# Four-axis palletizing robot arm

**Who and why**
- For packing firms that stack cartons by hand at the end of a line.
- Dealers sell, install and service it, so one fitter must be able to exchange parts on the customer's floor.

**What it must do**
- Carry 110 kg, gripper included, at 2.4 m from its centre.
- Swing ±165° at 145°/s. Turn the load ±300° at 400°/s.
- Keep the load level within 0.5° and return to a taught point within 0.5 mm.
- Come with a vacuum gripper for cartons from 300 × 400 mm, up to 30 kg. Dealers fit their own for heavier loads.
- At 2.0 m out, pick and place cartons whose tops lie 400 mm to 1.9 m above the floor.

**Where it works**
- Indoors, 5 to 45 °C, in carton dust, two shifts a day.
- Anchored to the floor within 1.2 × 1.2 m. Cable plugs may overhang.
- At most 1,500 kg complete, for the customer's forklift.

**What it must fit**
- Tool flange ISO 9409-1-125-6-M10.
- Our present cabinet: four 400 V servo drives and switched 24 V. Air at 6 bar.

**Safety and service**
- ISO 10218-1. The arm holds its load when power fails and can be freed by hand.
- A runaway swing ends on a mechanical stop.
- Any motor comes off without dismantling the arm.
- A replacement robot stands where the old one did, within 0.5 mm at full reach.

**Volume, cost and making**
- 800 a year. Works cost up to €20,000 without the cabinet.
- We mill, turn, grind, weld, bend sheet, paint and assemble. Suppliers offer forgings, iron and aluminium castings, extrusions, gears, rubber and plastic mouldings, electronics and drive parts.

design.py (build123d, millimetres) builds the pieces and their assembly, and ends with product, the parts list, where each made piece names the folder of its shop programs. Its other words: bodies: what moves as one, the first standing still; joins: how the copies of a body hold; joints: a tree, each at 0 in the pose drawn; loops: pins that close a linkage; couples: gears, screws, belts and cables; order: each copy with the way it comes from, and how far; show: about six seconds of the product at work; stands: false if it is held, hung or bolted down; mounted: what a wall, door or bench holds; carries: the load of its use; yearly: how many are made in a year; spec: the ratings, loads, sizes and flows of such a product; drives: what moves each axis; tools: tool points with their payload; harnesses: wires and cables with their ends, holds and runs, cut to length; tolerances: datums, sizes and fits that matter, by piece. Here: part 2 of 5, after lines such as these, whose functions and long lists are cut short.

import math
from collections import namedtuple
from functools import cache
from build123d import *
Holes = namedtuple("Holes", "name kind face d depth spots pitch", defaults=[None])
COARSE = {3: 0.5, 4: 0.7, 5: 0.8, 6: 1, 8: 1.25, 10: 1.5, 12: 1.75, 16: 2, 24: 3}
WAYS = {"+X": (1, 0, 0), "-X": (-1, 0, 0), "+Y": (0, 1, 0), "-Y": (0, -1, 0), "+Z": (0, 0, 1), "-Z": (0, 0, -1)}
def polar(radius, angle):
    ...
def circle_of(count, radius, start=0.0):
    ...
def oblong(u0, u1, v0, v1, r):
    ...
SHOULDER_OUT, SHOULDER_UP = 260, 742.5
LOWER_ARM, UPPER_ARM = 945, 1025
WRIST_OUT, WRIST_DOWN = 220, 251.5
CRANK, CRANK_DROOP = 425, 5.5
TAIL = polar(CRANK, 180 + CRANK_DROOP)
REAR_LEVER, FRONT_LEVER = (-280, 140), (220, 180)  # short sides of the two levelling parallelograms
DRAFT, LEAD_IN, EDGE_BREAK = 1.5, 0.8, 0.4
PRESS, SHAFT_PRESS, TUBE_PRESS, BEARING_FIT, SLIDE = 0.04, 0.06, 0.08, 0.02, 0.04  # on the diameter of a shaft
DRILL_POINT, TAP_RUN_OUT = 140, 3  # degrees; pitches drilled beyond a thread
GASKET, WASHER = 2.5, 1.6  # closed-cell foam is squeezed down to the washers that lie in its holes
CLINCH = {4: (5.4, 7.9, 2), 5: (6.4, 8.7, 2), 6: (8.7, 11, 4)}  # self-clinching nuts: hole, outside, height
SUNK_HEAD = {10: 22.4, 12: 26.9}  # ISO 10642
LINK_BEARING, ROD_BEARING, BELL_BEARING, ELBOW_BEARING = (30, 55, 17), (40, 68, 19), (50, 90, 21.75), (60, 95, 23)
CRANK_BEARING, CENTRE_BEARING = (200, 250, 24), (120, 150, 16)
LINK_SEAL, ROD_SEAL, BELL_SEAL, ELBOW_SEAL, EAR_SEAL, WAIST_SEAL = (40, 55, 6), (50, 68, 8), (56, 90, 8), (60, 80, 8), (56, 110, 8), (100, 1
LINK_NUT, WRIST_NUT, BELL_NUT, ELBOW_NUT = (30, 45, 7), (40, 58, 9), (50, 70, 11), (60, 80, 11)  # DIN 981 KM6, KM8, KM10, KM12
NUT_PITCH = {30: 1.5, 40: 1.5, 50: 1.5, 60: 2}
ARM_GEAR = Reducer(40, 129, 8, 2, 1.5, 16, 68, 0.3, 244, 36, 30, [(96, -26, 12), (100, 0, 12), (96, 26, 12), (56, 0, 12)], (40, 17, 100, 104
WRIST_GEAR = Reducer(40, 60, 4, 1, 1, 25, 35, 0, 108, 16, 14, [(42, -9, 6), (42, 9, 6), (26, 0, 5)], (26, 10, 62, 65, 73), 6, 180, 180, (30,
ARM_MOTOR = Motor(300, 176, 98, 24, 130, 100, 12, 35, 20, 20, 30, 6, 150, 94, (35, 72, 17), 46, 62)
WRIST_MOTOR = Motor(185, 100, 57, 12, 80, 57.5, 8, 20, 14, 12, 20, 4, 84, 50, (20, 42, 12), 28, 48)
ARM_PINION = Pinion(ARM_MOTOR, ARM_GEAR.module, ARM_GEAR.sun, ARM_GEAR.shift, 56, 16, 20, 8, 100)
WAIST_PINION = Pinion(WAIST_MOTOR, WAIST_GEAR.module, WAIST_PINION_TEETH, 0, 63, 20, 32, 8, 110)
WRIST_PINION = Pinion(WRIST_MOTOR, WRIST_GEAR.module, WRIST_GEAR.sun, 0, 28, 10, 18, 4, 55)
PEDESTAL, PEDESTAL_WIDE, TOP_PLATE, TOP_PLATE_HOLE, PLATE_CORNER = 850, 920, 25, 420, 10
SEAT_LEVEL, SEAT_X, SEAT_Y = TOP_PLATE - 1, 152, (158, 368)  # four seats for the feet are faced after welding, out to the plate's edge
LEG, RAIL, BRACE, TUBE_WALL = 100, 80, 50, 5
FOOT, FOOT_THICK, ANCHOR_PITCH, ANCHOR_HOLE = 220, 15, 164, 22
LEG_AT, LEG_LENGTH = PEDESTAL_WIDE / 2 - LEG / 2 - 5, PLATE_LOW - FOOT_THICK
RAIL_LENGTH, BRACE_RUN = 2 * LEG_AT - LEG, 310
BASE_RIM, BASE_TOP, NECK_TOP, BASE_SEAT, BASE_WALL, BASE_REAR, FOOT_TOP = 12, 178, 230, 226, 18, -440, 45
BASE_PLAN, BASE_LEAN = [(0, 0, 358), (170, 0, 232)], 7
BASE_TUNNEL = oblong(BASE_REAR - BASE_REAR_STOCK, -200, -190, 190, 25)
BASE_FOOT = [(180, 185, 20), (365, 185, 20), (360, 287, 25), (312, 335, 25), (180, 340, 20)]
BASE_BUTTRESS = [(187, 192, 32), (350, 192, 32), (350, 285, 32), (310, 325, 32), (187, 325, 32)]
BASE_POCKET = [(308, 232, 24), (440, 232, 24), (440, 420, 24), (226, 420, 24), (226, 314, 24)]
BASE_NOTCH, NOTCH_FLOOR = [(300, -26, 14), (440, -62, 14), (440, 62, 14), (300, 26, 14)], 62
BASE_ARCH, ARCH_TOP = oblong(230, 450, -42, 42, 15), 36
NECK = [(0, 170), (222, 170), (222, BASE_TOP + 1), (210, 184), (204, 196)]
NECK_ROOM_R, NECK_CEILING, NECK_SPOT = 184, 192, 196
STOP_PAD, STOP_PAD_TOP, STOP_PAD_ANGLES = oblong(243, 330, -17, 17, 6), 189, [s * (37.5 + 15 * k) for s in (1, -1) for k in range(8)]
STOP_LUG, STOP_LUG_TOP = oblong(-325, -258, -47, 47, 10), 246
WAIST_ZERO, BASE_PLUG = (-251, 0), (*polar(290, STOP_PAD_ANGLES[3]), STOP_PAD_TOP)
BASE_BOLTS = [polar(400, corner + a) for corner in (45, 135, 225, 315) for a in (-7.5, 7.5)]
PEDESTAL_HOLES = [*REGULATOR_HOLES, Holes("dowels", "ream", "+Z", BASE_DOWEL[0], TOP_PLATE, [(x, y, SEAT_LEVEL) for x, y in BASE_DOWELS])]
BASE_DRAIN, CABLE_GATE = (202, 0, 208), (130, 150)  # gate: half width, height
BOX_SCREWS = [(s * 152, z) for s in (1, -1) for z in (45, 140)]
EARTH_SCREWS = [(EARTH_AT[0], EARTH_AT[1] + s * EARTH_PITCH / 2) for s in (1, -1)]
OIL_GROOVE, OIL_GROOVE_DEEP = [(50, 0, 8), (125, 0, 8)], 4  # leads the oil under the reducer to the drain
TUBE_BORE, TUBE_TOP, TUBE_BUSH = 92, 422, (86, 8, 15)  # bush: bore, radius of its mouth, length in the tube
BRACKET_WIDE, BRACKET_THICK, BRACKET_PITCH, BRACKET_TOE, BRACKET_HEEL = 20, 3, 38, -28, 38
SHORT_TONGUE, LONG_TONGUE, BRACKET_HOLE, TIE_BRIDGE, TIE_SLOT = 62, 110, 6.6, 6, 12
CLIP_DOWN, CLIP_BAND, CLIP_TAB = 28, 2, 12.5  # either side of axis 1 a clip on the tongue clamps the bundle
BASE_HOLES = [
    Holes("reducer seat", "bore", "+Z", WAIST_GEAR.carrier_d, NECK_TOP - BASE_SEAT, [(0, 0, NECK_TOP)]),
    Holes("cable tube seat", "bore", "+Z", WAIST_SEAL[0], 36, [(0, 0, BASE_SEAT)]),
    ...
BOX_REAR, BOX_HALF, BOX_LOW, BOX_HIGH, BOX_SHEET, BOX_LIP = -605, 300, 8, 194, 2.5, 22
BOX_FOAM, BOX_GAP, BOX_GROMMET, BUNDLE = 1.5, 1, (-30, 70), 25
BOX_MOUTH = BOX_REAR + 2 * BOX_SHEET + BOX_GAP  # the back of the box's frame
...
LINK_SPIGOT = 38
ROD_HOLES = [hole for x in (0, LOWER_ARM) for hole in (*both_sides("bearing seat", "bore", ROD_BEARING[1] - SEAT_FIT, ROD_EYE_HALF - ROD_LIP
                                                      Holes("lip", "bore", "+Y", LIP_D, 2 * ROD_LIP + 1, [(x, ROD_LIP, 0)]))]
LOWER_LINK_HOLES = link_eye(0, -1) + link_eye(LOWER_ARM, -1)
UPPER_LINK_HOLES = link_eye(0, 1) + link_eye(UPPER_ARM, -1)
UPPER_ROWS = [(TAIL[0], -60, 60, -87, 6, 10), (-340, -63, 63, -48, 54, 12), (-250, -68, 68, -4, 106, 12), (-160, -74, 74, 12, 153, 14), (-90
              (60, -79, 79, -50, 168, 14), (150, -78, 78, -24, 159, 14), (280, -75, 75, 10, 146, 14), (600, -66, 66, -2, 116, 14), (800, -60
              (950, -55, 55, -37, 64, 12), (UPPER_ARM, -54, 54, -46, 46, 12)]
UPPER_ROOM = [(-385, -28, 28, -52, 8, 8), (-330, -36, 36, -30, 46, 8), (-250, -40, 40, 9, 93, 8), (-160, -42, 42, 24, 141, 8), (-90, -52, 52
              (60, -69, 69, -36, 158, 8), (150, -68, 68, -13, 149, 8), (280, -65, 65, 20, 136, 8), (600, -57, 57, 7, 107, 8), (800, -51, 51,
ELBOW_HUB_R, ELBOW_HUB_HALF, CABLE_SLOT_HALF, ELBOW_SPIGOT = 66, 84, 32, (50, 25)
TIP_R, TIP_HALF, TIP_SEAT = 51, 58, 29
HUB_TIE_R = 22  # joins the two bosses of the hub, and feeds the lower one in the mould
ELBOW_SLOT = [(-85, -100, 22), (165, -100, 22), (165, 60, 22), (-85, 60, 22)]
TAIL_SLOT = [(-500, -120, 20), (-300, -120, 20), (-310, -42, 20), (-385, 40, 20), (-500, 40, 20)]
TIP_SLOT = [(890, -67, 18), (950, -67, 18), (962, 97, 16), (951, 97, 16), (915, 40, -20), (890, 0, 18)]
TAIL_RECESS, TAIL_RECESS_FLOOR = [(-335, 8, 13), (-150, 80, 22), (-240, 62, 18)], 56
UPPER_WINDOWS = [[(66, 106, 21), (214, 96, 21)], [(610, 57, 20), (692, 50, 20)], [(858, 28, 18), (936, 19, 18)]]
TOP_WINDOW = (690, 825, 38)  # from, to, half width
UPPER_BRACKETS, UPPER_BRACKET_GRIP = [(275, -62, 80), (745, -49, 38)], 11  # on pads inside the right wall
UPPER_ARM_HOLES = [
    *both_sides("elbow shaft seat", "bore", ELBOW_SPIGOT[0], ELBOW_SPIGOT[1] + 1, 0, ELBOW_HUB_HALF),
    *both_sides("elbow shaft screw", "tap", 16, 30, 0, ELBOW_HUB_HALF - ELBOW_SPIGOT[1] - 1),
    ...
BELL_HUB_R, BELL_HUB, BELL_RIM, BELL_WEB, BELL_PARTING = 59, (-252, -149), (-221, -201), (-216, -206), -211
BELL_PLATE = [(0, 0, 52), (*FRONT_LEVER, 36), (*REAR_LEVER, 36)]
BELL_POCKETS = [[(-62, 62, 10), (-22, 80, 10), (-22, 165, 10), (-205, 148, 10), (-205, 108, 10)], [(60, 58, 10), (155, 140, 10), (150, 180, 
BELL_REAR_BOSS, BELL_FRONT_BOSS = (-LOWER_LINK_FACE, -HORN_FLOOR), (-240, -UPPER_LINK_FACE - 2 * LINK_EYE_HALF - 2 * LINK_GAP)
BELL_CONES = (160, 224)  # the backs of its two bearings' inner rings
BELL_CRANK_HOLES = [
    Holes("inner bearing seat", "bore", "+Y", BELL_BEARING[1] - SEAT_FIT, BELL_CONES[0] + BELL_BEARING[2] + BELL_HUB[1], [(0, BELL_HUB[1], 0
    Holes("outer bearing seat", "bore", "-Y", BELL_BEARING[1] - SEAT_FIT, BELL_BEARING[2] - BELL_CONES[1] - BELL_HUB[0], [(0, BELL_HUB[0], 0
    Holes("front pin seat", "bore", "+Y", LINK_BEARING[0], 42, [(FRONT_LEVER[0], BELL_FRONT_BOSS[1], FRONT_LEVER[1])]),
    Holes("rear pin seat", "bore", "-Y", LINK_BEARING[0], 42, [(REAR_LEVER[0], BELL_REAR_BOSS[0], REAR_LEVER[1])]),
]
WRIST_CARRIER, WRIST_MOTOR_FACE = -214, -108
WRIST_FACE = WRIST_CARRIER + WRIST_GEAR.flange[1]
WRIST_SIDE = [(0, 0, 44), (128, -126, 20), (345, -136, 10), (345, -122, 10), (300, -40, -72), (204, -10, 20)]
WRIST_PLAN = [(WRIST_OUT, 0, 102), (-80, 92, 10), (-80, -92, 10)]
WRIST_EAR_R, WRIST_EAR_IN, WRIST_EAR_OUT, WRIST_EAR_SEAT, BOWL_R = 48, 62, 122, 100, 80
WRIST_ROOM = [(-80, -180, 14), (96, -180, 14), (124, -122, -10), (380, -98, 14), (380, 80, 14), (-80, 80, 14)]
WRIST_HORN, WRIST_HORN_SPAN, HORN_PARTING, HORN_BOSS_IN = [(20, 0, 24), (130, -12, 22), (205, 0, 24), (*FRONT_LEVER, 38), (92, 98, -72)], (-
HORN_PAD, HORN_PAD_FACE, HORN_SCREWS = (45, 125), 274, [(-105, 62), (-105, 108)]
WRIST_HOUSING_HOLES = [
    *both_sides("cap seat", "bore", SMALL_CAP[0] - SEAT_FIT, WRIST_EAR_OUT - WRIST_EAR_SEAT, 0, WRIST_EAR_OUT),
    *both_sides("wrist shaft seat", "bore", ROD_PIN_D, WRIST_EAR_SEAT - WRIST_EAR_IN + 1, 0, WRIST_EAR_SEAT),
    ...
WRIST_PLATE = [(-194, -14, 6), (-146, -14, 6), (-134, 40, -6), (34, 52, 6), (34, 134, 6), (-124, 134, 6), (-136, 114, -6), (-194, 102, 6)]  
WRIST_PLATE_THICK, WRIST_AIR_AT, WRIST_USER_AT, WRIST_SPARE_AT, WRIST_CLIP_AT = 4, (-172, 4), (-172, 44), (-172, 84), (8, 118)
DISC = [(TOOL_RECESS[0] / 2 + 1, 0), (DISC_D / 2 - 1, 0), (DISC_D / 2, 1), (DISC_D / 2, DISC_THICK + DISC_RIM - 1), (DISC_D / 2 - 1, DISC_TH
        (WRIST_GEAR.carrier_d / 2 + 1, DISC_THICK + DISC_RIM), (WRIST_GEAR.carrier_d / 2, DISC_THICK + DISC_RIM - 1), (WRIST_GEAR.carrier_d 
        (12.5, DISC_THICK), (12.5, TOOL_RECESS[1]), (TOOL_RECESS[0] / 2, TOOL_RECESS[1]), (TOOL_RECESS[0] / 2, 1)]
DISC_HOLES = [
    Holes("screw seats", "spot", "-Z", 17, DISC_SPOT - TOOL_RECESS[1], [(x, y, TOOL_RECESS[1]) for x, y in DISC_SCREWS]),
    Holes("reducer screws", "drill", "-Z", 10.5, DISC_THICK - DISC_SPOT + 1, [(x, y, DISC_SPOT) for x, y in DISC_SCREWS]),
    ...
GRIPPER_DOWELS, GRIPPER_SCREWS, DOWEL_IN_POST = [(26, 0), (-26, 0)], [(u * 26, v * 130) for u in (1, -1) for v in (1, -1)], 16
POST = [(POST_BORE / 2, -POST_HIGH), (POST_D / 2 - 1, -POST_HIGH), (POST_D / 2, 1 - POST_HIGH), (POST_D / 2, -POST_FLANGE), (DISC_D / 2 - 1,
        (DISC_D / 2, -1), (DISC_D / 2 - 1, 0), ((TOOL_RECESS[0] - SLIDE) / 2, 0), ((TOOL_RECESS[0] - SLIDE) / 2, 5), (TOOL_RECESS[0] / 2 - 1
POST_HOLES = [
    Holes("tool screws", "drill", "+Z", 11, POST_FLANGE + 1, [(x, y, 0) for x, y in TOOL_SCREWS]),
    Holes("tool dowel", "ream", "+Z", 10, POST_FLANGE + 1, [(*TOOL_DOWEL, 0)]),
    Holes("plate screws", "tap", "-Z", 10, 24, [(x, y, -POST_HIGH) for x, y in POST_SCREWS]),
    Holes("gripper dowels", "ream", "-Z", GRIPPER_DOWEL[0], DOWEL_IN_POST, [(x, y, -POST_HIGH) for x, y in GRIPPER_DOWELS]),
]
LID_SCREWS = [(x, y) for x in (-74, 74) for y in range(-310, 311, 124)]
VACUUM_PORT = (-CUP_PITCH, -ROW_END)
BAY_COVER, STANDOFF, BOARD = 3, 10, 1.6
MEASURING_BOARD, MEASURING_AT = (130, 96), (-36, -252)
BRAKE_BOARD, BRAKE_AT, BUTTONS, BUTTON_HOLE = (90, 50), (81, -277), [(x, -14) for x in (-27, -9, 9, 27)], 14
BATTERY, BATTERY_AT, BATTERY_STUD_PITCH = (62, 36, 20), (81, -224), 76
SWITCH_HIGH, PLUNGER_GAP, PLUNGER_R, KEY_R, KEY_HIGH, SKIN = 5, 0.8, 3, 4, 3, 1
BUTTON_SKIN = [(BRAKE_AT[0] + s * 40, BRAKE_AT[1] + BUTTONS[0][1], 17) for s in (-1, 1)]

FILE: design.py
GUARD = 6  # the keys lie 3 down in its finger holes


def board_holes(size):
    return [(u * (size[0] / 2 - 5), v * (size[1] / 2 - 5)) for u in (1, -1) for v in (1, -1)]


# ---- Shafts and pins: steps of (diameter, z where it ends) from a starting z
Shaft = namedtuple("Shaft", "start steps bore", defaults=[0])
RELIEF_WIDE, SLEEVE_BORE = 3, ROD_BEARING[0] + BEARING_FIT + SLIDE


def threaded_end(nut, start, end):
    """The bearing seat, the relief and the thread for a lock nut that bears at start."""
    return [(nut[0] + BEARING_FIT, start - RELIEF_WIDE), (nut[0] - 1.6 * NUT_PITCH[nut[0]], start), (nut[0], end)]


LINK_STACK = LINK_COLLAR + 2 * LINK_BEARING[2] + LINK_LIP
ROD_STACK, WRIST_STACK = ROD_LIP + ROD_BEARING[2], TIP_SEAT + ROD_BEARING[2]
ELBOW_STACK, ELBOW_END, BELL_END, WRIST_NUT_AT = ELBOW_SEAT + ELBOW_BEARING[2], 137, 237, WRIST_EAR_SEAT + 2
ELBOW_STEPS = [(ELBOW_SPIGOT[0] + SHAFT_PRESS, ELBOW_HUB_HALF), *threaded_end(ELBOW_NUT, ELBOW_STACK, ELBOW_END)]
LINK_PIN = Shaft(-LINK_SPIGOT, [(LINK_BEARING[0] + PRESS, 0), (LINK_SEAL[0], LINK_COLLAR), *threaded_end(LINK_NUT, LINK_STACK, LINK_STACK + 8)])
ROD_PIN = Shaft(-54, [(ROD_BEARING[0] + BEARING_FIT, ROD_STACK), (ROD_PIN_D + SHAFT_PRESS, FORK_OUT), (62, FORK_OUT + 4)])
ROD_SLEEVE = Shaft(ROD_STACK, [(ROD_PIN_D - SLIDE, FORK_OUT - 4)], SLEEVE_BORE)
LEFT_ELBOW_SHAFT = Shaft(ELBOW_HUB_HALF - ELBOW_SPIGOT[1], ELBOW_STEPS, 17.5)
RIGHT_ELBOW_SHAFT = LEFT_ELBOW_SHAFT._replace(steps=[*ELBOW_STEPS, (BELL_SEAL[0], BELL_CONES[0]), *threaded_end(BELL_NUT, BELL_CONES[1], BELL_END)])
WRIST_SHAFT = Shaft(-WRIST_EAR_SEAT - 8, [(62, -WRIST_EAR_SEAT), (ROD_PIN_D + SHAFT_PRESS, -WRIST_STACK), *threaded_end(WRIST_NUT, WRIST_NUT_AT, WRIST_NUT_AT + 11)])
WRIST_SLEEVE = Shaft(WRIST_STACK, [(ROD_PIN_D - SLIDE, WRIST_NUT_AT)], SLEEVE_BORE)
# Spacers keep the clamping force off the rollers. Each is ground to suit its measured pair of bearings, for 0.03 of preload; those of rod and wrist are centred by the bore round them
WRIST_SPACER, ROD_SPACER = (Shaft(-half, [(47, step - half), (LIP_D - 0.6, half - step), (47, half)], ROD_BEARING[0] + 0.2) for half, step in ((TIP_SEAT, 3), (ROD_LIP, 1.5)))
LINK_SPACER, BELL_SPACER = Shaft(0, [(36, LINK_LIP)], LINK_BEARING[0] + 0.2), Shaft(0, [(58, BELL_CONES[1] - BELL_CONES[0] - 2 * BELL_BEARING[2])], BELL_BEARING[0] + 0.2)
PIN_WASHER = Shaft(0, [(48, 8)], 13)
CABLE_TUBE = Shaft(NECK_CEILING, [(WAIST_SEAL[0] + TUBE_PRESS, BASE_SEAT), (105, BASE_SEAT + 10), (WAIST_SEAL[0], TUBE_TOP)], TUBE_BORE)
# In a crash the soft stop pin bends, at 3.7 kN m and 150 MPa in its socket, and is then replaced
STOP_PIN_R = (STOP_SPIGOT[0] - SLIDE) / 2
STOP_PIN = [(6.5, -STOP_PIN_LENGTH), (16, -STOP_PIN_LENGTH), (17, 1 - STOP_PIN_LENGTH), (17, -95), (STOP_PIN_R, -65), (STOP_PIN_R, STOP_SPIGOT[1] - 1), (STOP_PIN_R - 1, STOP_SPIGOT[1]), (6.5, STOP_SPIGOT[1])]
HEAD_ROOM = 23  # the counterbore for an elbow shaft's screw
LINK_PIN_HOLES = [Holes("retaining screw", "tap", "-Z", 12, 30, [(0, 0, LINK_PIN.start)])]
ROD_PIN_HOLES = [Holes("retaining screw", "tap", "-Z", 12, 26, [(0, 0, ROD_PIN.start)]), Holes("puller thread", "tap", "+Z", 16, 20, [(0, 0, FORK_OUT + 4)])]
LEFT_ELBOW_HOLES, RIGHT_ELBOW_HOLES = ([Holes("screw seat", "spot", "+Z", 26, HEAD_ROOM, [(0, 0, end)])] for end in (ELBOW_END, BELL_END))
STOP_PIN_HOLES = [Holes("screw seat", "spot", "-Z", 20, 47, [(0, 0, -STOP_PIN_LENGTH)])]

# ---- Bought fittings
STANDOFF_SHANK = 4.2
SOCKET_OUT, SOCKET_IN, HOOD, ROUND_PLUG = 24, 20, 78, 58
ELBOW_FITTING = (30, 28)  # height of its mouth, reach


# ======== Features

def belt(circles, level=0.0, inset=0.0, axis="z"):
    """The closed wire round these circles, square to the axis, drawn in by inset."""
    def point(circle, angle):
        u, v = circle[0] + (circle[2] - inset) * math.cos(angle), circle[1] + (circle[2] - inset) * math.sin(angle)
        return {"x": (level, u, v), "y": (u, level, v), "z": (u, v, level)}[axis]

    if len(circles) == 1:
        return Wire([Edge.make_three_point_arc(*(point(circles[0], 1 + math.pi * (half + k / 2)) for k in range(3))) for half in (0, 1)])
    pairs = list(zip(circles, circles[1:] + circles[:1]))
    normals = [math.atan2(b[1] - a[1], b[0] - a[0]) - math.acos((a[2] - b[2]) / math.dist(a[:2], b[:2])) for a, b in pairs]
    edges = []
    for k, (a, b) in enumerate(pairs):
        sweep_angle = (normals[k] - normals[k - 1]) % math.tau - (math.tau if a[2] < 0 else 0)
        edges.append(Edge.make_three_point_arc(point(a, normals[k - 1]), point(a, normals[k - 1] + sweep_angle / 2), point(a, normals[k])))
        edges.append(Edge.make_line(point(a, normals[k]), point(b, normals[k])))
    return Wire(edges)


def grown(circles, by):
    return [(u, v, r + by) for u, v, r in circles]


def prism(circles, low, high, axis="z"):
    return Solid.extrude(Face(belt(circles, low, 0, axis)), Vector(WAYS["+" + axis.upper()]) * (high - low))


def slab(circles, low, high, axis="y", parting=0.0, edge=4.0, draft=DRAFT):
    """A cast boss, plate or pocket: the outline, drafted away from the parting, with its far edges rounded."""
    widest = min(max(parting, low), high)
    levels = sorted({low, widest, high})
    solid = Solid.make_loft([belt(circles, w, abs(w - widest) * math.tan(math.radians(draft)), axis) for w in levels], ruled=True)
    k = "xyz".index(axis)
    far = [e for e in solid.edges() for w in levels if w != widest and all(abs(tuple(e @ t)[k] - w) < 1e-4 for t in (0, 1))]
    return solid.fillet(edge, far) if edge else solid


def section(x, y0, y1, z0, z1, r, pull):
    """A rounded oblong across x whose flanks lean in from the parting by the draft."""
    a0, a1, b0, b1 = (y0, y1, z0, z1) if pull == "y" else (z0, z1, y0, y1)
    lean = math.radians(DRAFT)
    place = lambda a, b: Vector(x, a, b) if pull == "y" else Vector(x, b, a)
    corners = []
    for a, b, sa, sb in ((a1, b0, 1, -1), (a1, b1, 1, 1), (a0, b1, -1, 1), (a0, b0, -1, -1)):
        ca = a - sa * r
        cb = b - sb * (abs(ca) * math.tan(lean) + r / math.cos(lean))
        turns = [(math.pi / 2 - lean) * f for f in (0, 0.5, 1)][::sa * sb]
        corners.append([place(ca + sa * r * math.cos(t), cb + sb * r * math.sin(t)) for t in turns])
    edges = []
    for start, first, second, end in ((place(0, b0), *corners[:2], place(0, b1)), (place(0, b1), *corners[2:], place(0, b0))):
        edges += [Edge.make_line(start, first[0]), Edge.make_three_point_arc(*first), Edge.make_line(first[2], second[0]), Edge.make_three_point_arc(*second), Edge.make_line(second[2], end)]
    return Wire(edges)


def limb(rows, pull="y", step=25):
    """A smooth solid along x, lofted through even sections on curves that pass through the rows."""
    rates = [[(v - u) / (b[0] - a[0]) for u, v in zip(a, b)] for a, b in zip(rows, rows[1:])]
    slopes = [rates[0], *([2 * p * q / (p + q) if p * q > 0 else 0 for p, q in zip(a, b)] for a, b in zip(rates, rates[1:])), rates[-1]]
    count, wires = round((rows[-1][0] - rows[0][0]) / step), []
    for i in range(count + 1):
        x = rows[0][0] + (rows[-1][0] - rows[0][0]) * i / count
        k = max(j for j in range(len(rows) - 1) if rows[j][0] <= x + 1e-9)
        h = rows[k + 1][0] - rows[k][0]
        t = (x - rows[k][0]) / h
        row = [(1 + 2 * t) * (1 - t) ** 2 * a + t * (1 - t) ** 2 * h * p + t * t * (3 - 2 * t) * b + t * t * (t - 1) * h * q for a, b, p, q in zip(rows[k], rows[k + 1], slopes[k], slopes[k + 1])]
        wires.append(section(*row, pull))
    return Solid.make_loft(wires)


def end_to_end(rows, length):
    return rows + [(length - row[0], *row[1:]) for row in rows[::-1]]


def turned(profile):
    return Solid.revolve(Face(Wire.make_polygon([(r, 0, z) for r, z in profile])), 360, Axis.Z)


def ring(bore, outside, low, high):
    return turned([(bore / 2, low), (outside / 2, low), (outside / 2, high), (bore / 2, high)])


def block(x0, x1, y0, y1, z0, z1):
    return Solid.make_box(x1 - x0, y1 - y0, z1 - z0, Plane((x0, y0, z0)))


def sideways(s, y=0.0, x=0.0, z=0.0):
    """A place y out on side s (1 left, -1 right) whose z looks outward."""
    return Pos(x, s * y, z) * Rot(-90 * s, 0, 0)


FLIP = Rot(180, 0, 0)


def drill_size(holes):
    """Diameter and depth of the drill that goes first."""
    if holes.kind == "tap":
        pitch = holes.pitch or COARSE[holes.d]
        return round((holes.d - pitch) * 10 + 0.01) / 10, holes.depth + TAP_RUN_OUT * pitch
    return (holes.d - 0.2, holes.depth + 0.6) if holes.kind == "ream" else (holes.d, holes.depth)


def machine(groups):
    """Cuts these holes in the part that is being built."""
    tools = []
    for holes in groups:
        r = holes.d / 2
        if holes.kind == "bore":
            profile = [(r + LEAD_IN, 0), (r, -LEAD_IN), (r, -holes.depth), (0, -holes.depth)]
        elif holes.kind == "spot":
            profile = [(r, 0), (r, -holes.depth), (0, -holes.depth)]
        elif holes.kind == "sunk":
            head = SUNK_HEAD[holes.d - 1] / 2
            profile = [(head, 0), (r, r - head), (r, -holes.depth), (0, -holes.depth)]
        else:
            d, depth = drill_size(holes)
            pilot = [(d / 2, -holes.depth), (d / 2, -depth)] if d < holes.d else []
            profile = [(r, 0), (r, -holes.depth), *pilot, (0, -depth - d / 2 / math.tan(math.radians(DRILL_POINT / 2)))]
        tool = turned([(0, 0), *profile])
        tools += [Plane(spot, z_dir=WAYS[holes.face]).location * tool for spot in holes.spots]
    add(tools, mode=Mode.SUBTRACT, clean=False)


def shaft_profile(shaft):
    """The outline of a stepped shaft, with a lead-in on both ends and on each shoulder."""
    radii = [0, *(d / 2 for d, _ in shaft.steps), 0]
    ends = [shaft.start, *(z for _, z in shaft.steps)]
    outside = []
    for k in range(1, len(ends)):
        r, low, high = radii[k], ends[k - 1], ends[k]
        outside += [(r - LEAD_IN, low), (r, low + LEAD_IN)] if r - radii[k - 1] > 1.9 else [(r, low)]
        outside += [(r, high - LEAD_IN), (r - LEAD_IN, high)] if r - radii[k + 1] > 1.9 else [(r, high)]
    return [(shaft.bore / 2, ends[0]), *outside, (shaft.bore / 2, ends[-1])]


def gear(module, teeth, low, high, shift=0.0, phase=0.0):
    """An involute spur gear, 20 degrees, with a tooth at the phase angle and 0.06 modules of backlash."""
    pressure, pitch_r = math.radians(20), module * teeth / 2
    base_r, root_r, tip_r = pitch_r * math.cos(pressure), pitch_r - module * (1.25 - shift), pitch_r + module * (1 + shift)
    involute = lambda a: math.tan(a) - a
    half = lambda r: (math.pi / 2 + 2 * shift * math.tan(pressure) - 0.06) / teeth + involute(pressure) - involute(math.acos(min(base_r / r, 1)))
    start_r = max(root_r, base_r)
    radii, edges = [start_r, 0.6 * start_r + 0.4 * tip_r, tip_r], []
    for k in range(teeth):
        at = lambda r, s, n=k: Vector(*polar(r, phase + 360 * n / teeth + s * math.degrees(half(r))), low)
        edges += [Edge.make_line(at(root_r, -1), at(start_r, -1))] if start_r > root_r else []
        edges += [Edge.make_three_point_arc(*(at(r, -1) for r in radii)), Edge.make_line(at(tip_r, -1), at(tip_r, 1)), Edge.make_three_point_arc(*(at(r, 1) for r in radii[::-1]))]
        edges += [Edge.make_line(at(start_r, 1), at(root_r, 1))] if start_r > root_r else []
        edges.append(Edge.make_line(at(root_r, 1), at(root_r, -1, k + 1)))
    return Solid.extrude(Face(Wire(edges)), (0, 0, high - low))


def hexagon(across, low, high):
    return Solid.extrude(Face(Wire.make_polygon([(x, y, low) for x, y in circle_of(6, across / math.sqrt(3))])), (0, 0, high - low))


# ======== Castings. A skin is the solid outside and the cores are what the sand keeps free; stock is left on the faces that are machined.

CORNERS = [(1, 1), (-1, 1), (-1, -1), (1, -1)]


def in_corner(circles, sx, sy):
    return [(sx * u, sy * v, r) for u, v, r in circles][::sx * sy]


def open_pocket(circles, floor, top, lean, edge):
    """A pocket with this outline at its floor, which widens upward."""
    return slab(grown(circles, (top - floor) * math.tan(math.radians(lean))), floor, top, "z", top, edge, lean)


def base_core():
    ceiling = BASE_TOP - BASE_WALL
    with BuildPart() as room:
        add(slab(grown(BASE_PLAN, 2 - BASE_WALL), -8, ceiling, "z", -8, 10, BASE_LEAN))
        add(open_pocket(grown(BASE_NOTCH, BASE_WALL), -20, BASE_TOP, 8, 0), mode=Mode.SUBTRACT)
        add(slab([(0, 0, NECK_ROOM_R)], ceiling - 12, NECK_CEILING, "z", 0, 8, 3))
        add(slab(oblong(BASE_REAR - 40, -250, -CABLE_GATE[0], CABLE_GATE[0], 20), -8, CABLE_GATE[1], "z", -8, 10, 2))
        add(slab(BASE_ARCH, -8, ARCH_TOP, "z", -8, 8, 5))
        add(slab([(0, 0, WAIST_SEAL[0] / 2 - 4)], NECK_CEILING - 5, NECK_TOP + 40, "z", 0, 0))
    return room.part


def base_casting(stock=0):
    with BuildPart() as base:
        add(slab(BASE_PLAN, BASE_RIM, BASE_TOP, "z", 0, 8, BASE_LEAN))
        add(slab(BASE_TUNNEL, BASE_RIM, BASE_TOP - 3, "z", 0, 8, 1.2))
        fillet(base.edges(Select.NEW), 10)
        for corner in CORNERS:
            add(slab(in_corner(BASE_BUTTRESS, *corner), BASE_RIM, BASE_TOP - 5, "z", 0, 6, 8))
            fillet(base.edges(Select.NEW), 5)
            add(slab(in_corner(BASE_FOOT, *corner), -8, FOOT_TOP, "z", BASE_RIM, 3))
            add(open_pocket(in_corner(BASE_POCKET, *corner), FOOT_TOP, BASE_TOP + 5, 5, 4), mode=Mode.SUBTRACT)
        add(open_pocket(BASE_NOTCH, NOTCH_FLOOR, BASE_TOP + 5, 13, 8), mode=Mode.SUBTRACT)
        add(turned([*NECK, (202, NECK_TOP), (201.7, NECK_TOP + 6), (0, NECK_TOP + 6)]))
        add(ring(0, 420, NECK_TOP + stock, NECK_TOP + 10), mode=Mode.SUBTRACT)
        add([Rot(0, 0, angle) * slab(STOP_PAD, BASE_TOP - 10, STOP_PAD_TOP, "z", 0, 3, 5) for angle in STOP_PAD_ANGLES])
        add(slab(STOP_LUG, BASE_TOP - 10, STOP_LUG_TOP, "z", 0, 5, 2))
        fillet(base.edges(Select.NEW), 6)
        add(slab([(*WAIST_ZERO, 20), (WAIST_ZERO[0] - 30, 0, 20)], BASE_TOP - 10, STOP_LUG_TOP, "z", 0, 3, 2))
        add(base_core(), mode=Mode.SUBTRACT)
        split(bisect_by=Plane.XY.offset(-stock))
    return base.part


def make_base():
    with BuildPart() as base:
        add(base_casting())
        split(bisect_by=Plane.YZ.offset(BASE_REAR))
        add(prism(OIL_GROOVE, BASE_SEAT - OIL_GROOVE_DEEP, NECK_TOP), mode=Mode.SUBTRACT)
        machine(BASE_HOLES)
    return base.part


AT_SHOULDER, AT_WAIST_MOTOR = Pos(SHOULDER_OUT, 0, SHOULDER_UP), Pos(*WAIST_MOTOR_AT) * Rot(0, 0, WAIST_MOTOR_ANGLE)


def on_cheek(s, circles, inner, outer, edge=4.0, draft=DRAFT):
    """A slab on side s, drafted from that cheek's parting; a negative draft makes a cored hole."""
    return slab(circles, *sorted((s * inner, s * outer)), parting=s * CHEEK_PARTING, edge=edge, draft=draft)


def cheek_pockets():
    return [slab(HORN_POCKET, -HORN_FLOOR, 2 - CHEEK_IN, edge=6), slab(CHEEK_RECESS, -RECESS_FLOOR, 2 - CHEEK_IN, edge=6)]


def bay_room():
    return AT_SHOULDER * slab(BAY_ROOM, BAY_FLOOR, BAY_FACE + 6, parting=300, draft=1)


def gear_chamber(stock):
    return [turned([(0, FRAME_FACE - 10), (CHAMBER[0][0] + 2, FRAME_FACE - 10), *CHAMBER, (CHAMBER[-1][0], CENTRE_SEAT - stock), (0, CENTRE_SEAT - stock)]),
            ring(0, WAIST_SEAL[1] - 8, CENTRE_SEAT - 10, TURRET_TOP + 1), ring(0, WAIST_SEAL[1] + 24, TURRET_TOP, DECK_TOP + 10),
            AT_WAIST_MOTOR * ring(0, 2 * PINION_ROOM_R, PINION_ROOM_LOW, WAIST_MOTOR_FACE + 18)]


def stop_pin_core():
    return slab([(STOP_PIN_AT, 0, STOP_CORE_D / 2 + 2)], NOSE_LOW - 2, STOP_FACE + STOP_SPIGOT[1] - 3, "z")


def frame_casting(stock=0):
    with BuildPart() as cheeks:
        add(on_cheek(-1, RIGHT_CHEEK, CHEEK_IN, CHEEK_OUT - 4, 6))
        add(cheek_pockets(), mode=Mode.SUBTRACT)
        add(slab([(*REAR_LEVER, LINK_BOSS_R - 2)], -LOWER_LINK_FACE - stock, -HORN_FLOOR - 2, edge=0))
        fillet(cheeks.edges(Select.NEW), 4)
        add(on_cheek(1, LEFT_CHEEK, CHEEK_IN, CHEEK_OUT - 4))
        add([on_cheek(1, BUTTRESS, BUTTRESS_IN, CHEEK_IN + 6), on_cheek(1, ARM_LUG_ROOT, CHEEK_IN + 5, LUG_SPAN[1])])
        add(on_cheek(1, grown(BOARD_BAY, -3), CHEEK_IN + 4, BAY_FACE + stock, 0, 1))
        for s in (1, -1):
            add(slab([(0, 0, CHEEK_BOSS_R)], *sorted((s * (CHEEK_OUT - 20), s * (CHEEK_OUT + stock))), edge=0))
            add(on_cheek(s, LIFTING_LUG, *LUG_SPAN, 5))
            fillet(cheeks.edges(Select.NEW), 2)
            add(on_cheek(s, CHEEK_PAD, *CHEEK_PAD_SPAN))
            add(on_cheek(s, [LIFTING_EYE], CHEEK_IN - 5, CHEEK_OUT + 10, 0, -DRAFT), mode=Mode.SUBTRACT)
            add(on_cheek(s, [(0, 0, ARM_GEAR.body_d / 2 + 1.5)], CHEEK_IN - 5, CHEEK_OUT - SPIGOT_SEAT - 2, 0, -1), mode=Mode.SUBTRACT)
            add(on_cheek(s, [(0, 0, ARM_GEAR.body_d / 2 - 4)], CHEEK_IN, CHEEK_OUT + 10, 0, -DRAFT), mode=Mode.SUBTRACT)
        add([prism(ARM_LUG, ARM_LUG_IN, CHEEK_PARTING, "y"), prism(CRANK_LUG, -CHEEK_PARTING, CRANK_LUG_IN, "y")])
    with BuildPart() as frame:
        add(turned([(0, FRAME_FACE - stock), (TURRET[0][0], FRAME_FACE - stock), *TURRET]))
        add(AT_WAIST_MOTOR * slab(oblong(-MOTOR_BOSS, MOTOR_BOSS, -MOTOR_BOSS, MOTOR_BOSS, 26), MOTOR_BOSS_LOW, WAIST_MOTOR_FACE + stock, "z", 500, 14, 0))
        fillet(frame.edges(Select.NEW), 5)
        add(AT_WAIST_MOTOR * slab([(0, 0, SUMP_R)], SUMP_LOW, MOTOR_BOSS_LOW + 5, "z", 500, 10))
        add([slab(DECK, 8 - CHEEK_OUT, CHEEK_OUT - 8, draft=1), slab(ZERO_LUG, -ZERO_LUG_HALF, ZERO_LUG_HALF, edge=3)])
        add([slab(NOSE, -NOSE_HALF, NOSE_HALF, edge=7), slab(grown(NOSE, 1.5), -3, 3, edge=1)])
        add([slab(NOSE_POCKET, *sorted((s * NOSE_WEB / 2, s * (NOSE_HALF + 30))), parting=s * 200) for s in (1, -1)], mode=Mode.SUBTRACT)
        add([Pos(STOP_PIN_AT, 0) * ring(0, STOP_BOSS_D, STOP_FACE + 4, DECK_TOP - 10), slab(DECK_BLOCK, -DECK_BLOCK_HALF, DECK_BLOCK_HALF)])
        add([slab(oblong(x - 14, x + 14, y - 42, y + 42, 5), DECK_TOP - 8, DECK_TOP, "z", edge=1) for x, y in DECK_BRACKETS])
        add(slab([(*FRAME_EARTH[:2], 12)], DECK_TOP - 8, DECK_TOP, "z", edge=1))
        add(AT_SHOULDER * cheeks.part)
        add(prism(CHEEK_BEVEL, 165, 2 * SHOULDER_OUT, "x"), mode=Mode.SUBTRACT)
        add(AT_SHOULDER * on_cheek(-1, CHEEK_WINDOW, CHEEK_IN - 5, CHEEK_OUT + 5, 0, -DRAFT), mode=Mode.SUBTRACT)
        add([bay_room(), AT_SHOULDER * prism([(*BAY_GROMMET, GROMMET_HOLE / 2)], CHEEK_IN - 5, BAY_FLOOR + 5, "y")], mode=Mode.SUBTRACT)
        add([*gear_chamber(stock), stop_pin_core()], mode=Mode.SUBTRACT)
    return frame.part


def make_frame():
    with BuildPart() as frame:
        add(frame_casting())
        machine(FRAME_HOLES)
    return frame.part


def gearbox_cover_casting(stock=0):
    with BuildPart() as cover:
        add(slab([(0, 0, ARM_GEAR.flange_d / 2 + 3)], -6, COVER_FLANGE, "z", -6, 3))
        add(slab([(0, 0, COVER_HUB_R + 2)], 10, COVER_HIGH + stock, "z", 0, 0, 2))
        fillet(cover.edges().filter_by(GeomType.CIRCLE).filter_by(lambda e: abs(e.center().Z - COVER_FLANGE) < 0.01 and e.radius < COVER_HUB_R + 3), 4)
        add([Rot(0, 0, angle) * slab(COVER_RIB, 10, COVER_RIB_TOP, "z", 0, 3, 3) for angle in (0, 180)])
        add(ring(0, 400, -10, -stock), mode=Mode.SUBTRACT)
        add(slab([(0, 0, COVER_ROOM_R + 1)], -8, COVER_ROOM, "z", -8, 5, 2), mode=Mode.SUBTRACT)
        add(open_pocket([(0, 0, ARM_MOTOR.spigot_d / 2 - 5)], COVER_ROOM - 2, COVER_HIGH + 8, 2, 0), mode=Mode.SUBTRACT)
    return cover.part


def make_gearbox_cover():
    with BuildPart() as cover:
        add(gearbox_cover_casting())
        machine(COVER_HOLES)
    return cover.part


def lower_arm_skin(stock=0):
    with BuildPart() as skin:
        add(limb(LOWER_ROWS))
        add(slab([(0, 0, FOOT_R)], FOOT_SPAN[0] - stock, FOOT_SPAN[1] + stock, edge=0))
        add(slab([(LOWER_ARM, 0, EAR_R)], -EAR_OUT - stock, EAR_OUT + stock, edge=0))
        fillet(skin.edges(Select.NEW), 5)
        x, y, z = CRANK_BUMPERS[0]
        add(slab(oblong(x - BUMPER_PAD / 2, x + BUMPER_PAD / 2, 25, z + 4, 6), -y - 24, y + 24, edge=2))
        add(limb(LOWER_RIDGE, step=45))
        add([slab(grown(dog, 1.5), 0, ARM_DOG_OUT, draft=1) for dog in ARM_DOGS])
    return skin.part


@cache
def lower_arm_core():
    with BuildPart() as core:
        add(limb(LOWER_ROOM))
        add(prism(FORK_WALL, -150, 150, "y"), mode=Mode.SUBTRACT)
        add([block(x - 16, x + 16, y - 45, y + 45, z, z + 30) for x, y, z in LOWER_BRACKETS], mode=Mode.SUBTRACT)
        add(slab(FOOT_SLOT, *FOOT_GAP, edge=26))
        add(slab(FORK_SLOT, -EAR_IN, EAR_IN, edge=45))
        add(slab(LOWER_WINDOW, -135, 160, edge=0))
        add(slab([(0, 0, CRANK_BEARING[1] / 2 - 5)], -120, -10, edge=0))
        add(slab([(0, 0, FOOT_HOLE_R)], 10, 165, edge=0))
        add(slab([(LOWER_ARM, 0, ELBOW_SEAL[1] / 2 - 2)], -185, 185, edge=0))
    return core.part


def make_lower_arm():
    with BuildPart() as arm:
        add(lower_arm_skin())
        add(lower_arm_core(), mode=Mode.SUBTRACT)
        x, _, z = CRANK_BUMPERS[0]
        add(block(x - BUMPER_PAD / 2 - 2, x + BUMPER_PAD / 2 + 2, -80, 80, z, z + 10), mode=Mode.SUBTRACT)
        machine(LOWER_ARM_HOLES)
    return arm.part

def upper_arm_skin(stock=0):
    with BuildPart() as skin:
        add(limb(UPPER_ROWS))
        add(slab([(0, 0, ELBOW_HUB_R)], -ELBOW_HUB_HALF - stock, ELBOW_HUB_HALF + stock, edge=0))
        add(slab([(*TAIL, FORK_R)], -FORK_OUT - stock, FORK_OUT + stock, edge=0))
        add(slab([(UPPER_ARM, 0, TIP_R)], -TIP_HALF - stock, TIP_HALF + stock, edge=0))
        add([slab(TAIL_RECESS, *sorted((s * TAIL_RECESS_FLOOR, s * 85)), parting=s * 100, draft=5) for s in (1, -1)], mode=Mode.SUBTRACT)
    return skin.part


@cache
def upper_arm_core():
    with BuildPart() as core:
        add(limb(UPPER_ROOM))
        add(prism([(0, 0, ELBOW_HUB_R - 14)], -100, 100, "y"), mode=Mode.SUBTRACT)
        add([block(x - 16, x + 16, y - 20, y, z - 42, z + 42) for x, y, z in UPPER_BRACKETS], mode=Mode.SUBTRACT)
        add(slab(ELBOW_SLOT, -CABLE_SLOT_HALF, CABLE_SLOT_HALF, edge=12))
        add(prism([(0, 0, HUB_TIE_R)], -100, 100, "y"), mode=Mode.SUBTRACT)
        add(slab(TAIL_SLOT, -FORK_IN, FORK_IN, edge=6))
        add(slab(TIP_SLOT, -CABLE_SLOT_HALF, CABLE_SLOT_HALF, edge=12))
        add([slab(grown(window, 1.5), -115, 115, edge=0) for window in UPPER_WINDOWS])
        add(slab(oblong(TOP_WINDOW[0], TOP_WINDOW[1], 35, 165, 28), -TOP_WINDOW[2], TOP_WINDOW[2], edge=22))
        add(slab([(UPPER_ARM, 0, LIP_D / 2 - 3)], -90, 90, edge=0))
    return core.part


def make_upper_arm():
    with BuildPart() as arm:
        add(upper_arm_skin())
        add(upper_arm_core(), mode=Mode.SUBTRACT, clean=False)
        machine(UPPER_ARM_HOLES)
    return arm.part


def crank_skin():
    journal_r, shoulder_r = CRANK_JOURNAL_D / 2, CRANK_SHOULDER_D / 2
    hub = [(0, CRANK_HUB[0]), (CRANK_HUB_R, CRANK_HUB[0]), (CRANK_HUB_R, CRANK_HUB[1]), (shoulder_r, CRANK_HUB[1]), (shoulder_r, CRANK_JOURNAL[0]), (journal_r, CRANK_JOURNAL[0]),
           (journal_r, CRANK_JOURNAL[1] - LEAD_IN), (journal_r - LEAD_IN, CRANK_JOURNAL[1]), (0, CRANK_JOURNAL[1])]
    with BuildPart() as skin:
        add(limb(CRANK_ROWS, "z", 17))
        add(sideways(1) * turned(hub))
        drafted = slab(oblong(-CRANK, CRANK, *CRANK_PLATE_SPAN, 8), -220, 220, "z", edge=0, draft=1)
        add([prism(outline, -CHEEK_IN, 0, "y") & drafted for outline in (CRANK_PLATE, *CRANK_DOGS)])
        add(sideways(1, 0, CRANK) * ring(0, 2 * FORK_R, -FORK_OUT, FORK_OUT))
        add([open_pocket(pocket, floor, 100, 2, 5) for pocket, floor in CRANK_POCKETS], mode=Mode.SUBTRACT)
    return skin.part


def crank_core():
    with BuildPart() as core:
        add(slab(CRANK_SLOT, -100, 90, "z", edge=0, draft=1))
        add(slab(CRANK_RELIEF, -FORK_IN + 5, FORK_IN - 5, edge=6, draft=0))
        add(sideways(1) * turned([(0, -175), (CRANK_BORE / 2, -170), (CRANK_BORE / 2, -15), (0, -10)]))
    return core.part


def make_crank():
    with BuildPart() as crank:
        add(crank_skin())
        add(crank_core(), mode=Mode.SUBTRACT)
        add([sideways(-1) * ring(0, 2 * CRANK_FACE_R, -CRANK_HUB[0], CHEEK_IN), block(0, CRANK, -CHEEK_IN, CRANK_LAND, -FORK_R, FORK_R)], mode=Mode.SUBTRACT)
        machine(CRANK_HOLES)
    return crank.part


def bar_casting(end, length, eye_r, eye_half, stock):
    with BuildPart() as bar:
        add(limb(end_to_end(end, length), step=38))
        add([slab([(x, 0, eye_r)], -eye_half - stock, eye_half + stock, edge=0) for x in (0, length)])
    return bar.part


def parallel_rod_casting(stock=0):
    return bar_casting(ROD_END, LOWER_ARM, ROD_EYE_R, ROD_EYE_HALF, stock)


def lower_link_casting(stock=0):
    return bar_casting(LOWER_LINK_END, LOWER_ARM, LINK_EYE_R, LINK_EYE_HALF, stock)


def upper_link_casting(stock=0):
    with BuildPart() as link:
        add(bar_casting(UPPER_LINK_END, UPPER_ARM, LINK_EYE_R, LINK_EYE_HALF, stock))
        add([slab(grown(UPPER_LINK_FLUTE, 2), *sorted((s * 10, s * 20)), parting=s * 30, edge=3, draft=15) for s in (1, -1)], mode=Mode.SUBTRACT)
    return link.part


def make_parallel_rod():
    with BuildPart() as rod:
        add(parallel_rod_casting())
        machine(ROD_HOLES)
    return rod.part


def make_lower_link():
    with BuildPart() as link:
        add(lower_link_casting())
        machine(LOWER_LINK_HOLES)
    return link.part


def make_upper_link():
    with BuildPart() as link:
        add(upper_link_casting())
        machine(UPPER_LINK_HOLES)
    return link.part


def bell_crank_casting(stock=0):
    with BuildPart() as bell:
        add(slab(BELL_PLATE, *BELL_RIM, parting=BELL_PARTING))
        for pocket in BELL_POCKETS:
            add(slab(pocket, BELL_WEB[1], BELL_RIM[1] + 2, parting=0, edge=3, draft=10), mode=Mode.SUBTRACT)
            add(slab(pocket, BELL_RIM[0] - 2, BELL_WEB[0], parting=-300, edge=3, draft=10), mode=Mode.SUBTRACT)
        add(slab([(0, 0, BELL_HUB_R)], BELL_HUB[0] - stock, BELL_HUB[1] + stock, parting=BELL_PARTING, edge=0))
        fillet(bell.edges(Select.NEW), 5)
        add(slab([(*REAR_LEVER, LINK_BOSS_R)], BELL_REAR_BOSS[0] - stock, BELL_REAR_BOSS[1], parting=BELL_PARTING, edge=0))
        add(slab([(*FRONT_LEVER, LINK_BOSS_R)], BELL_FRONT_BOSS[0], BELL_FRONT_BOSS[1] + stock, parting=BELL_PARTING, edge=0))
    return bell.part


def bell_crank_core():
    return slab([(0, 0, BELL_BEARING[1] / 2 - 4)], BELL_HUB[0] - 35, BELL_HUB[1] + 35, parting=BELL_PARTING, edge=0)


def make_bell_crank():
    with BuildPart() as bell:
        add(bell_crank_casting())
        add(bell_crank_core(), mode=Mode.SUBTRACT)
        machine(BELL_CRANK_HOLES)
    return bell.part


def wrist_bowl():
    return [Pos(WRIST_OUT, 0) * turned([(0, WRIST_MOTOR_FACE - 4), (BOWL_R, WRIST_MOTOR_FACE - 4), (BOWL_R, 40), (0, 50)]),
            Pos(WRIST_OUT, 0) * turned([(0, WRIST_FACE - 45), *((WRIST_MOTOR.spigot_d / 2 - 4, z) for z in (WRIST_FACE - 40, 0)), (0, 0)])]


def wrist_housing_casting(stock=0):
    axis, (bowl, bore) = Pos(WRIST_OUT, 0, 0), wrist_bowl()
    with BuildPart() as housing:
        add(slab(grown(WRIST_SIDE, 1.5), -WRIST_EAR_OUT, WRIST_EAR_OUT, edge=0, draft=1))
        add(prism(WRIST_PLAN, -200, 100), mode=Mode.INTERSECT)
        flank = prism(WRIST_PLAN, -200, 100).shell()
        fillet([e for e in housing.edges() if flank.distance_to(e @ 0.5) < 0.01 and abs((e % 0.5).Z) < 0.9999], 5)
        add(slab([(0, 0, WRIST_EAR_R + 2)], -WRIST_EAR_OUT - stock, WRIST_EAR_OUT + stock, edge=0))
        fillet(housing.edges(Select.NEW), 6)
        add(slab(WRIST_HORN, *WRIST_HORN_SPAN, parting=HORN_PARTING, edge=5))
        fillet(housing.edges(Select.NEW), 3)
        add(slab([(*FRONT_LEVER, LINK_BOSS_R)], -UPPER_LINK_FACE - stock, HORN_BOSS_IN, parting=HORN_PARTING, edge=0))
        add(slab(oblong(225, HORN_PAD_FACE + 4, *HORN_PAD, 3), WRIST_HORN_SPAN[0] + 2, WRIST_HORN_SPAN[1] - 2, parting=HORN_PARTING, edge=0))
        add([prism(WRIST_ROOM, -WRIST_EAR_IN, WRIST_EAR_IN, "y"), bowl], mode=Mode.SUBTRACT)
        add(axis * ring(0, 2 * BOWL_R - 20, WRIST_MOTOR_FACE - 10, WRIST_MOTOR_FACE + stock))
        add(axis * (ring(0, WRIST_GEAR.flange_d + 4, WRIST_FACE - 10, WRIST_FACE + 10) & slab(oblong(-150, 150, WRIST_FACE - 5, 0, 10), -100, 100, edge=0, draft=1)))
        add(bore, mode=Mode.SUBTRACT)
    return housing.part


def make_wrist_housing():
    with BuildPart() as housing:
        add(wrist_housing_casting())
        split(bisect_by=Plane.XY.offset(WRIST_FACE))
        add(block(HORN_PAD_FACE, HORN_PAD_FACE + 10, *WRIST_HORN_SPAN, HORN_PAD[0] - 1, HORN_PAD[1] + 1), mode=Mode.SUBTRACT)
        machine(WRIST_HOUSING_HOLES)
    return housing.part


# ======== Turned pieces

def turned_piece(profile, holes=()):
    with BuildPart() as piece:
        with BuildSketch(Plane.XZ):
            with BuildLine():
                Polyline(*profile, close=True)
            make_face()
        revolve(axis=Axis.Z)
        machine(holes)
    return piece.part


def make_link_pin():
    return turned_piece(shaft_profile(LINK_PIN), LINK_PIN_HOLES)


def make_rod_pin():
    return turned_piece(shaft_profile(ROD_PIN), ROD_PIN_HOLES)


def make_rod_sleeve():
    return turned_piece(shaft_profile(ROD_SLEEVE))


def make_left_elbow_shaft():
    return turned_piece(shaft_profile(LEFT_ELBOW_SHAFT), LEFT_ELBOW_HOLES)


def make_right_elbow_shaft():
    return turned_piece(shaft_profile(RIGHT_ELBOW_SHAFT), RIGHT_ELBOW_HOLES)


def make_wrist_shaft():
    return turned_piece(shaft_profile(WRIST_SHAFT))


def make_wrist_sleeve():
    return turned_piece(shaft_profile(WRIST_SLEEVE))


def make_wrist_spacer():
    return turned_piece(shaft_profile(WRIST_SPACER))


def make_rod_spacer():
    return turned_piece(shaft_profile(ROD_SPACER))


def make_link_spacer():
    return turned_piece(shaft_profile(LINK_SPACER))


def make_bell_spacer():
    return turned_piece(shaft_profile(BELL_SPACER))


def pin_washer_profile():
    *outside, (r, top) = shaft_profile(PIN_WASHER)
    return [*outside, (SUNK_HEAD[12] / 2, top), (r, top - SUNK_HEAD[12] / 2 + r)]


def make_pin_washer():
    return turned_piece(pin_washer_profile())


def make_cable_tube():
    return turned_piece(shaft_profile(CABLE_TUBE))


def make_stop_pin():
    return turned_piece(STOP_PIN, STOP_PIN_HOLES)


def make_turning_disc():
    return turned_piece(DISC, DISC_HOLES)


def make_gripper_post():
    return turned_piece(POST, POST_HOLES)


def pinion_blank(p):
    """About the motor's flange face: teeth, neck, collar, and the shank that enters the motor's shaft."""
    m, tip = p.motor, -p.motor.nose - p.reach
    collar = [(p.neck_d, -m.nose - 8), (m.socket_d + 6, -m.nose)] if p.neck_d <= m.socket_d else [(p.neck_d, -m.nose)]
    return Shaft(tip, [(p.module * (p.teeth + 2 + 2 * p.shift), tip + p.width), *collar, (m.socket_d - 0.02, m.socket - m.nose - 1)], p.screw_d * 1.125)


def key_outline(m):
    return [(0, z - m.nose, m.key / 2) for z in (3 + m.key / 2, m.socket - 4 - m.key / 2)]


def key_floor(m):
    return m.socket_d / 2 - m.key / 2 - 0.5  # DIN 6885


def pinion(p):
    blank = pinion_blank(p)
    with BuildPart() as piece:
        add(turned(shaft_profile(blank)))
        add(ring(0, 2 * p.module * p.teeth, blank.start - 1, blank.start + p.width) - gear(p.module, p.teeth, blank.start - 2, 0, p.shift), mode=Mode.SUBTRACT)
        add(prism(key_outline(p.motor), key_floor(p.motor), p.motor.socket_d, "x"), mode=Mode.SUBTRACT)
    return piece.part


def make_waist_pinion():
    return pinion(WAIST_PINION)


def make_arm_pinion():
    return pinion(ARM_PINION)


def make_wrist_pinion():
    return pinion(WRIST_PINION)


# ======== Pedestal

def make_pedestal_plate():
    with BuildPart() as plate:
        with BuildSketch():
            RectangleRounded(PEDESTAL_WIDE, PEDESTAL_WIDE, PLATE_CORNER)
            Circle(TOP_PLATE_HOLE / 2, mode=Mode.SUBTRACT)
            with Locations(*BASE_BOLTS):
                Circle(12, mode=Mode.SUBTRACT)  # M24
        extrude(amount=TOP_PLATE)
        add([prism(in_corner(oblong(SEAT_X, PEDESTAL_WIDE, *SEAT_Y, 10), *corner), SEAT_LEVEL, TOP_PLATE) for corner in CORNERS], mode=Mode.SUBTRACT)
        machine(PEDESTAL_HOLES)
    return plate.part


def make_pedestal_foot():
    with BuildPart() as foot:
        with BuildSketch():
            RectangleRounded(FOOT, FOOT, PLATE_CORNER)
            with GridLocations(ANCHOR_PITCH, ANCHOR_PITCH, 2, 2):
                Circle(ANCHOR_HOLE / 2, mode=Mode.SUBTRACT)
            Circle(ANCHOR_HOLE / 2, mode=Mode.SUBTRACT)  # vents the leg
        extrude(amount=FOOT_THICK)
    return foot.part


def square_tube(size, low, high):
    with BuildPart() as tube:
        with BuildSketch(Plane.XY.offset(low)):
            RectangleRounded(size, size, 2 * TUBE_WALL)
            RectangleRounded(size - 2 * TUBE_WALL, size - 2 * TUBE_WALL, TUBE_WALL, mode=Mode.SUBTRACT)
        extrude(amount=high - low)
    return tube.part


def make_pedestal_leg():
    return square_tube(LEG, 0, LEG_LENGTH)


def make_pedestal_rail():
    return square_tube(RAIL, -RAIL_LENGTH / 2, RAIL_LENGTH / 2)


def make_pedestal_brace():
    half = BRACE_RUN / math.sqrt(2)
    with BuildPart() as brace:
        add(square_tube(BRACE, -half - BRACE, half + BRACE))
        for s in (1, -1):
            split(bisect_by=Plane((0, 0, s * half), z_dir=(1, 0, -s)))
    return brace.part


# ======== Sheet and plate

def tongue_cuts(end, clip):
    return [oblong(end - TIE_BRIDGE - TIE_SLOT, end - TIE_BRIDGE, -TIE_SLOT / 2, TIE_SLOT / 2, 1.5)] + [[(end - CLIP_DOWN, 0, CLINCH[6][0] / 2)]] * clip


def bracket(tongue, hole, clip=True):
    with BuildPart() as strip:
        with BuildSketch(Plane.XZ) as side:
            inside = BRACKET_HEEL - BRACKET_THICK
            Polygon((BRACKET_TOE, 0), (BRACKET_HEEL, 0), (BRACKET_HEEL, tongue), (inside, tongue), (inside, BRACKET_THICK), (BRACKET_TOE, BRACKET_THICK), align=None)
            fillet(side.vertices().sort_by_distance((inside, BRACKET_THICK))[0], BRACKET_THICK)
            fillet(side.vertices().sort_by_distance((BRACKET_HEEL, 0))[0], 2 * BRACKET_THICK)
        extrude(amount=BRACKET_WIDE / 2, both=True)
        with GridLocations(BRACKET_PITCH, 0, 2, 1):
            Hole(hole / 2)
        add([Rot(0, -90, 0) * prism(cut, -BRACKET_HEEL - 1, 0) for cut in tongue_cuts(tongue, clip)], mode=Mode.SUBTRACT)
    return strip.part


def make_long_bracket():
    return bracket(LONG_TONGUE, BRACKET_HOLE)


def make_short_bracket():
    return bracket(SHORT_TONGUE, BRACKET_HOLE)


def make_arm_bracket():
    return bracket(SHORT_TONGUE, CLINCH[6][0], clip=False)


BOX_CUTS = [[(*BOX_GROMMET, GROMMET_HOLE / 2)], *([(y, z, 3.3)] for y, z in EARTH_SCREWS), *([(y, z, 4.5)] for y, z in BOX_SCREWS)]
BOX_PLAN = oblong(BOX_REAR - 20, BASE_REAR, -BOX_HALF, BOX_HALF, 2 * BOX_SHEET)
BOX_PANEL = [(BOX_MOUTH + 0.3, 0.3 - BOX_HALF, 0.3), *BOX_PLAN[1:3], (BOX_MOUTH + 0.3, BOX_HALF - 0.3, 0.3)]
BOX_FRAME_CUTS, BOX_GASKET_CUTS = ([BOX_OPENING, *([(y, z, r)] for y, z in PLATE_SCREWS)] for r in (CLINCH[5][0] / 2, 5.2))


def make_connector_box():
    t = BOX_SHEET
    with BuildPart() as box:
        add(prism(BOX_PLAN, BOX_LOW + t, BOX_HIGH - t))
        add(prism(grown(BOX_PLAN, -t), BOX_LOW, BOX_HIGH), mode=Mode.SUBTRACT)
        split(bisect_by=Plane.YZ.offset(BOX_MOUTH))
        add([prism(cut, BASE_REAR - 2 * t, BASE_REAR + t, "x") for cut in BOX_CUTS], mode=Mode.SUBTRACT)
    return box.part


def make_box_panel():
    return flat_piece(BOX_PANEL, [], BOX_SHEET)


def make_box_frame():
    return flat_piece(BOX_FACE, BOX_FRAME_CUTS, BOX_SHEET)


def make_box_gasket():
    return flat_piece(BOX_FACE, BOX_GASKET_CUTS, BOX_FOAM)


SOCKET_SCREWS = [(POWER_AT[0] + u, POWER_AT[1] + v) for u, v in POWER_SCREWS]
PLATE_CUTS = [oblong(POWER_AT[0] - POWER_CUT_OUT[0] / 2, POWER_AT[0] + POWER_CUT_OUT[0] / 2, POWER_AT[1] - POWER_CUT_OUT[1] / 2, POWER_AT[1] + POWER_CUT_OUT[1] / 2, 2),
              *([(*at, d / 2 + 0.2)] for at, d in ((SIGNAL_AT, ROUND_THREAD), (USER_AT, USER_THREAD), (AIR_AT, AIR_THREAD))),
              *([(y, z, 3)] for y, z in (*PLATE_SCREWS, PLATE_EARTH)), *([(y, z, CLINCH[4][0] / 2)] for y, z in SOCKET_SCREWS)]


def make_connector_plate():
    return flat_piece(BOX_FACE, PLATE_CUTS, BOX_SHEET)


def flat_piece(outline, cuts, thick):
    with BuildPart() as piece:
        with BuildSketch():
            add(Face(belt(outline)))
            for cut in cuts:
                add(Face(belt(cut)), mode=Mode.SUBTRACT)
        extrude(amount=thick)
    return piece.part


STANDOFFS = [(at[0] + u, at[1] + v) for size, at in ((MEASURING_BOARD, MEASURING_AT), (BRAKE_BOARD, BRAKE_AT)) for u, v in board_holes(size)]
BATTERY_STUDS = [(BATTERY_AT[0] + s * BATTERY_STUD_PITCH / 2, BATTERY_AT[1]) for s in (1, -1)]
GUARD_SCREWS = STANDOFFS[5::2]
GUARD_CUTS = [[(BRAKE_AT[0] + u, BRAKE_AT[1] + v, BUTTON_HOLE / 2)] for u, v in BUTTONS]
GUARD_HOLES = [Holes("guard screws", "drill", "+Z", 3.4, GUARD + 1, [(x, z, GUARD) for x, z in GUARD_SCREWS])]
BAY_COVER_CUTS = [*([(x, z, 3.3)] for x, z in BAY_SCREWS), *([(x, z, STANDOFF_SHANK / 2)] for x, z in STANDOFFS), *([(x, z, 2)] for x, z in BATTERY_STUDS), *GUARD_CUTS]
WRIST_PLATE_CUTS = [[(*WRIST_AIR_AT, AIR_THREAD / 2 + 0.2)], *([(*at, USER_THREAD / 2 + 0.2)] for at in (WRIST_USER_AT, WRIST_SPARE_AT)), [(*WRIST_CLIP_AT, CLINCH[6][0] / 2)], *([(y, z, 4.5)] for y, z in HORN_SCREWS)]
GASKET_CUTS = [[(*VACUUM_PORT, 8)], *([(x, y, 8.2)] for x, y in GRIPPER_SCREWS), *([(x, y, 5.5)] for x, y in GRIPPER_DOWELS), *([(x, y, 6.2)] for x, y in LID_SCREWS)]
BAY_GASKET, BAY_GASKET_CUTS = grown(BOARD_BAY, -0.5), [grown(BAY_ROOM, -2), *([(x, z, 6.2)] for x, z in BAY_SCREWS)]


def make_bay_cover():
    return flat_piece(grown(BOARD_BAY, -2), BAY_COVER_CUTS, BAY_COVER)


def make_bay_gasket():
    return flat_piece(BAY_GASKET, BAY_GASKET_CUTS, GASKET)


def make_button_skin():
    with BuildPart() as skin:
        add(prism(BUTTON_SKIN, 0, SKIN))
        with Locations(*GUARD_SCREWS):
            Hole(1.7)
        with Locations(*((BRAKE_AT[0] + u, BRAKE_AT[1] + v) for u, v in BUTTONS)):
            add(slab([(0, 0, KEY_R)], -KEY_HIGH, 0, "z", 0, 1, 5))
            add(slab([(0, 0, PLUNGER_R)], SKIN, SKIN + BAY_COVER + STANDOFF - SWITCH_HIGH - PLUNGER_GAP, "z", 0, 0.5, 3))
    return skin.part


def make_button_guard():
    with BuildPart() as guard:
        add(flat_piece(BUTTON_SKIN, GUARD_CUTS, GUARD))
        machine(GUARD_HOLES)
    return guard.part


def make_wrist_plate():
    return flat_piece(WRIST_PLATE, WRIST_PLATE_CUTS, WRIST_PLATE_THICK)
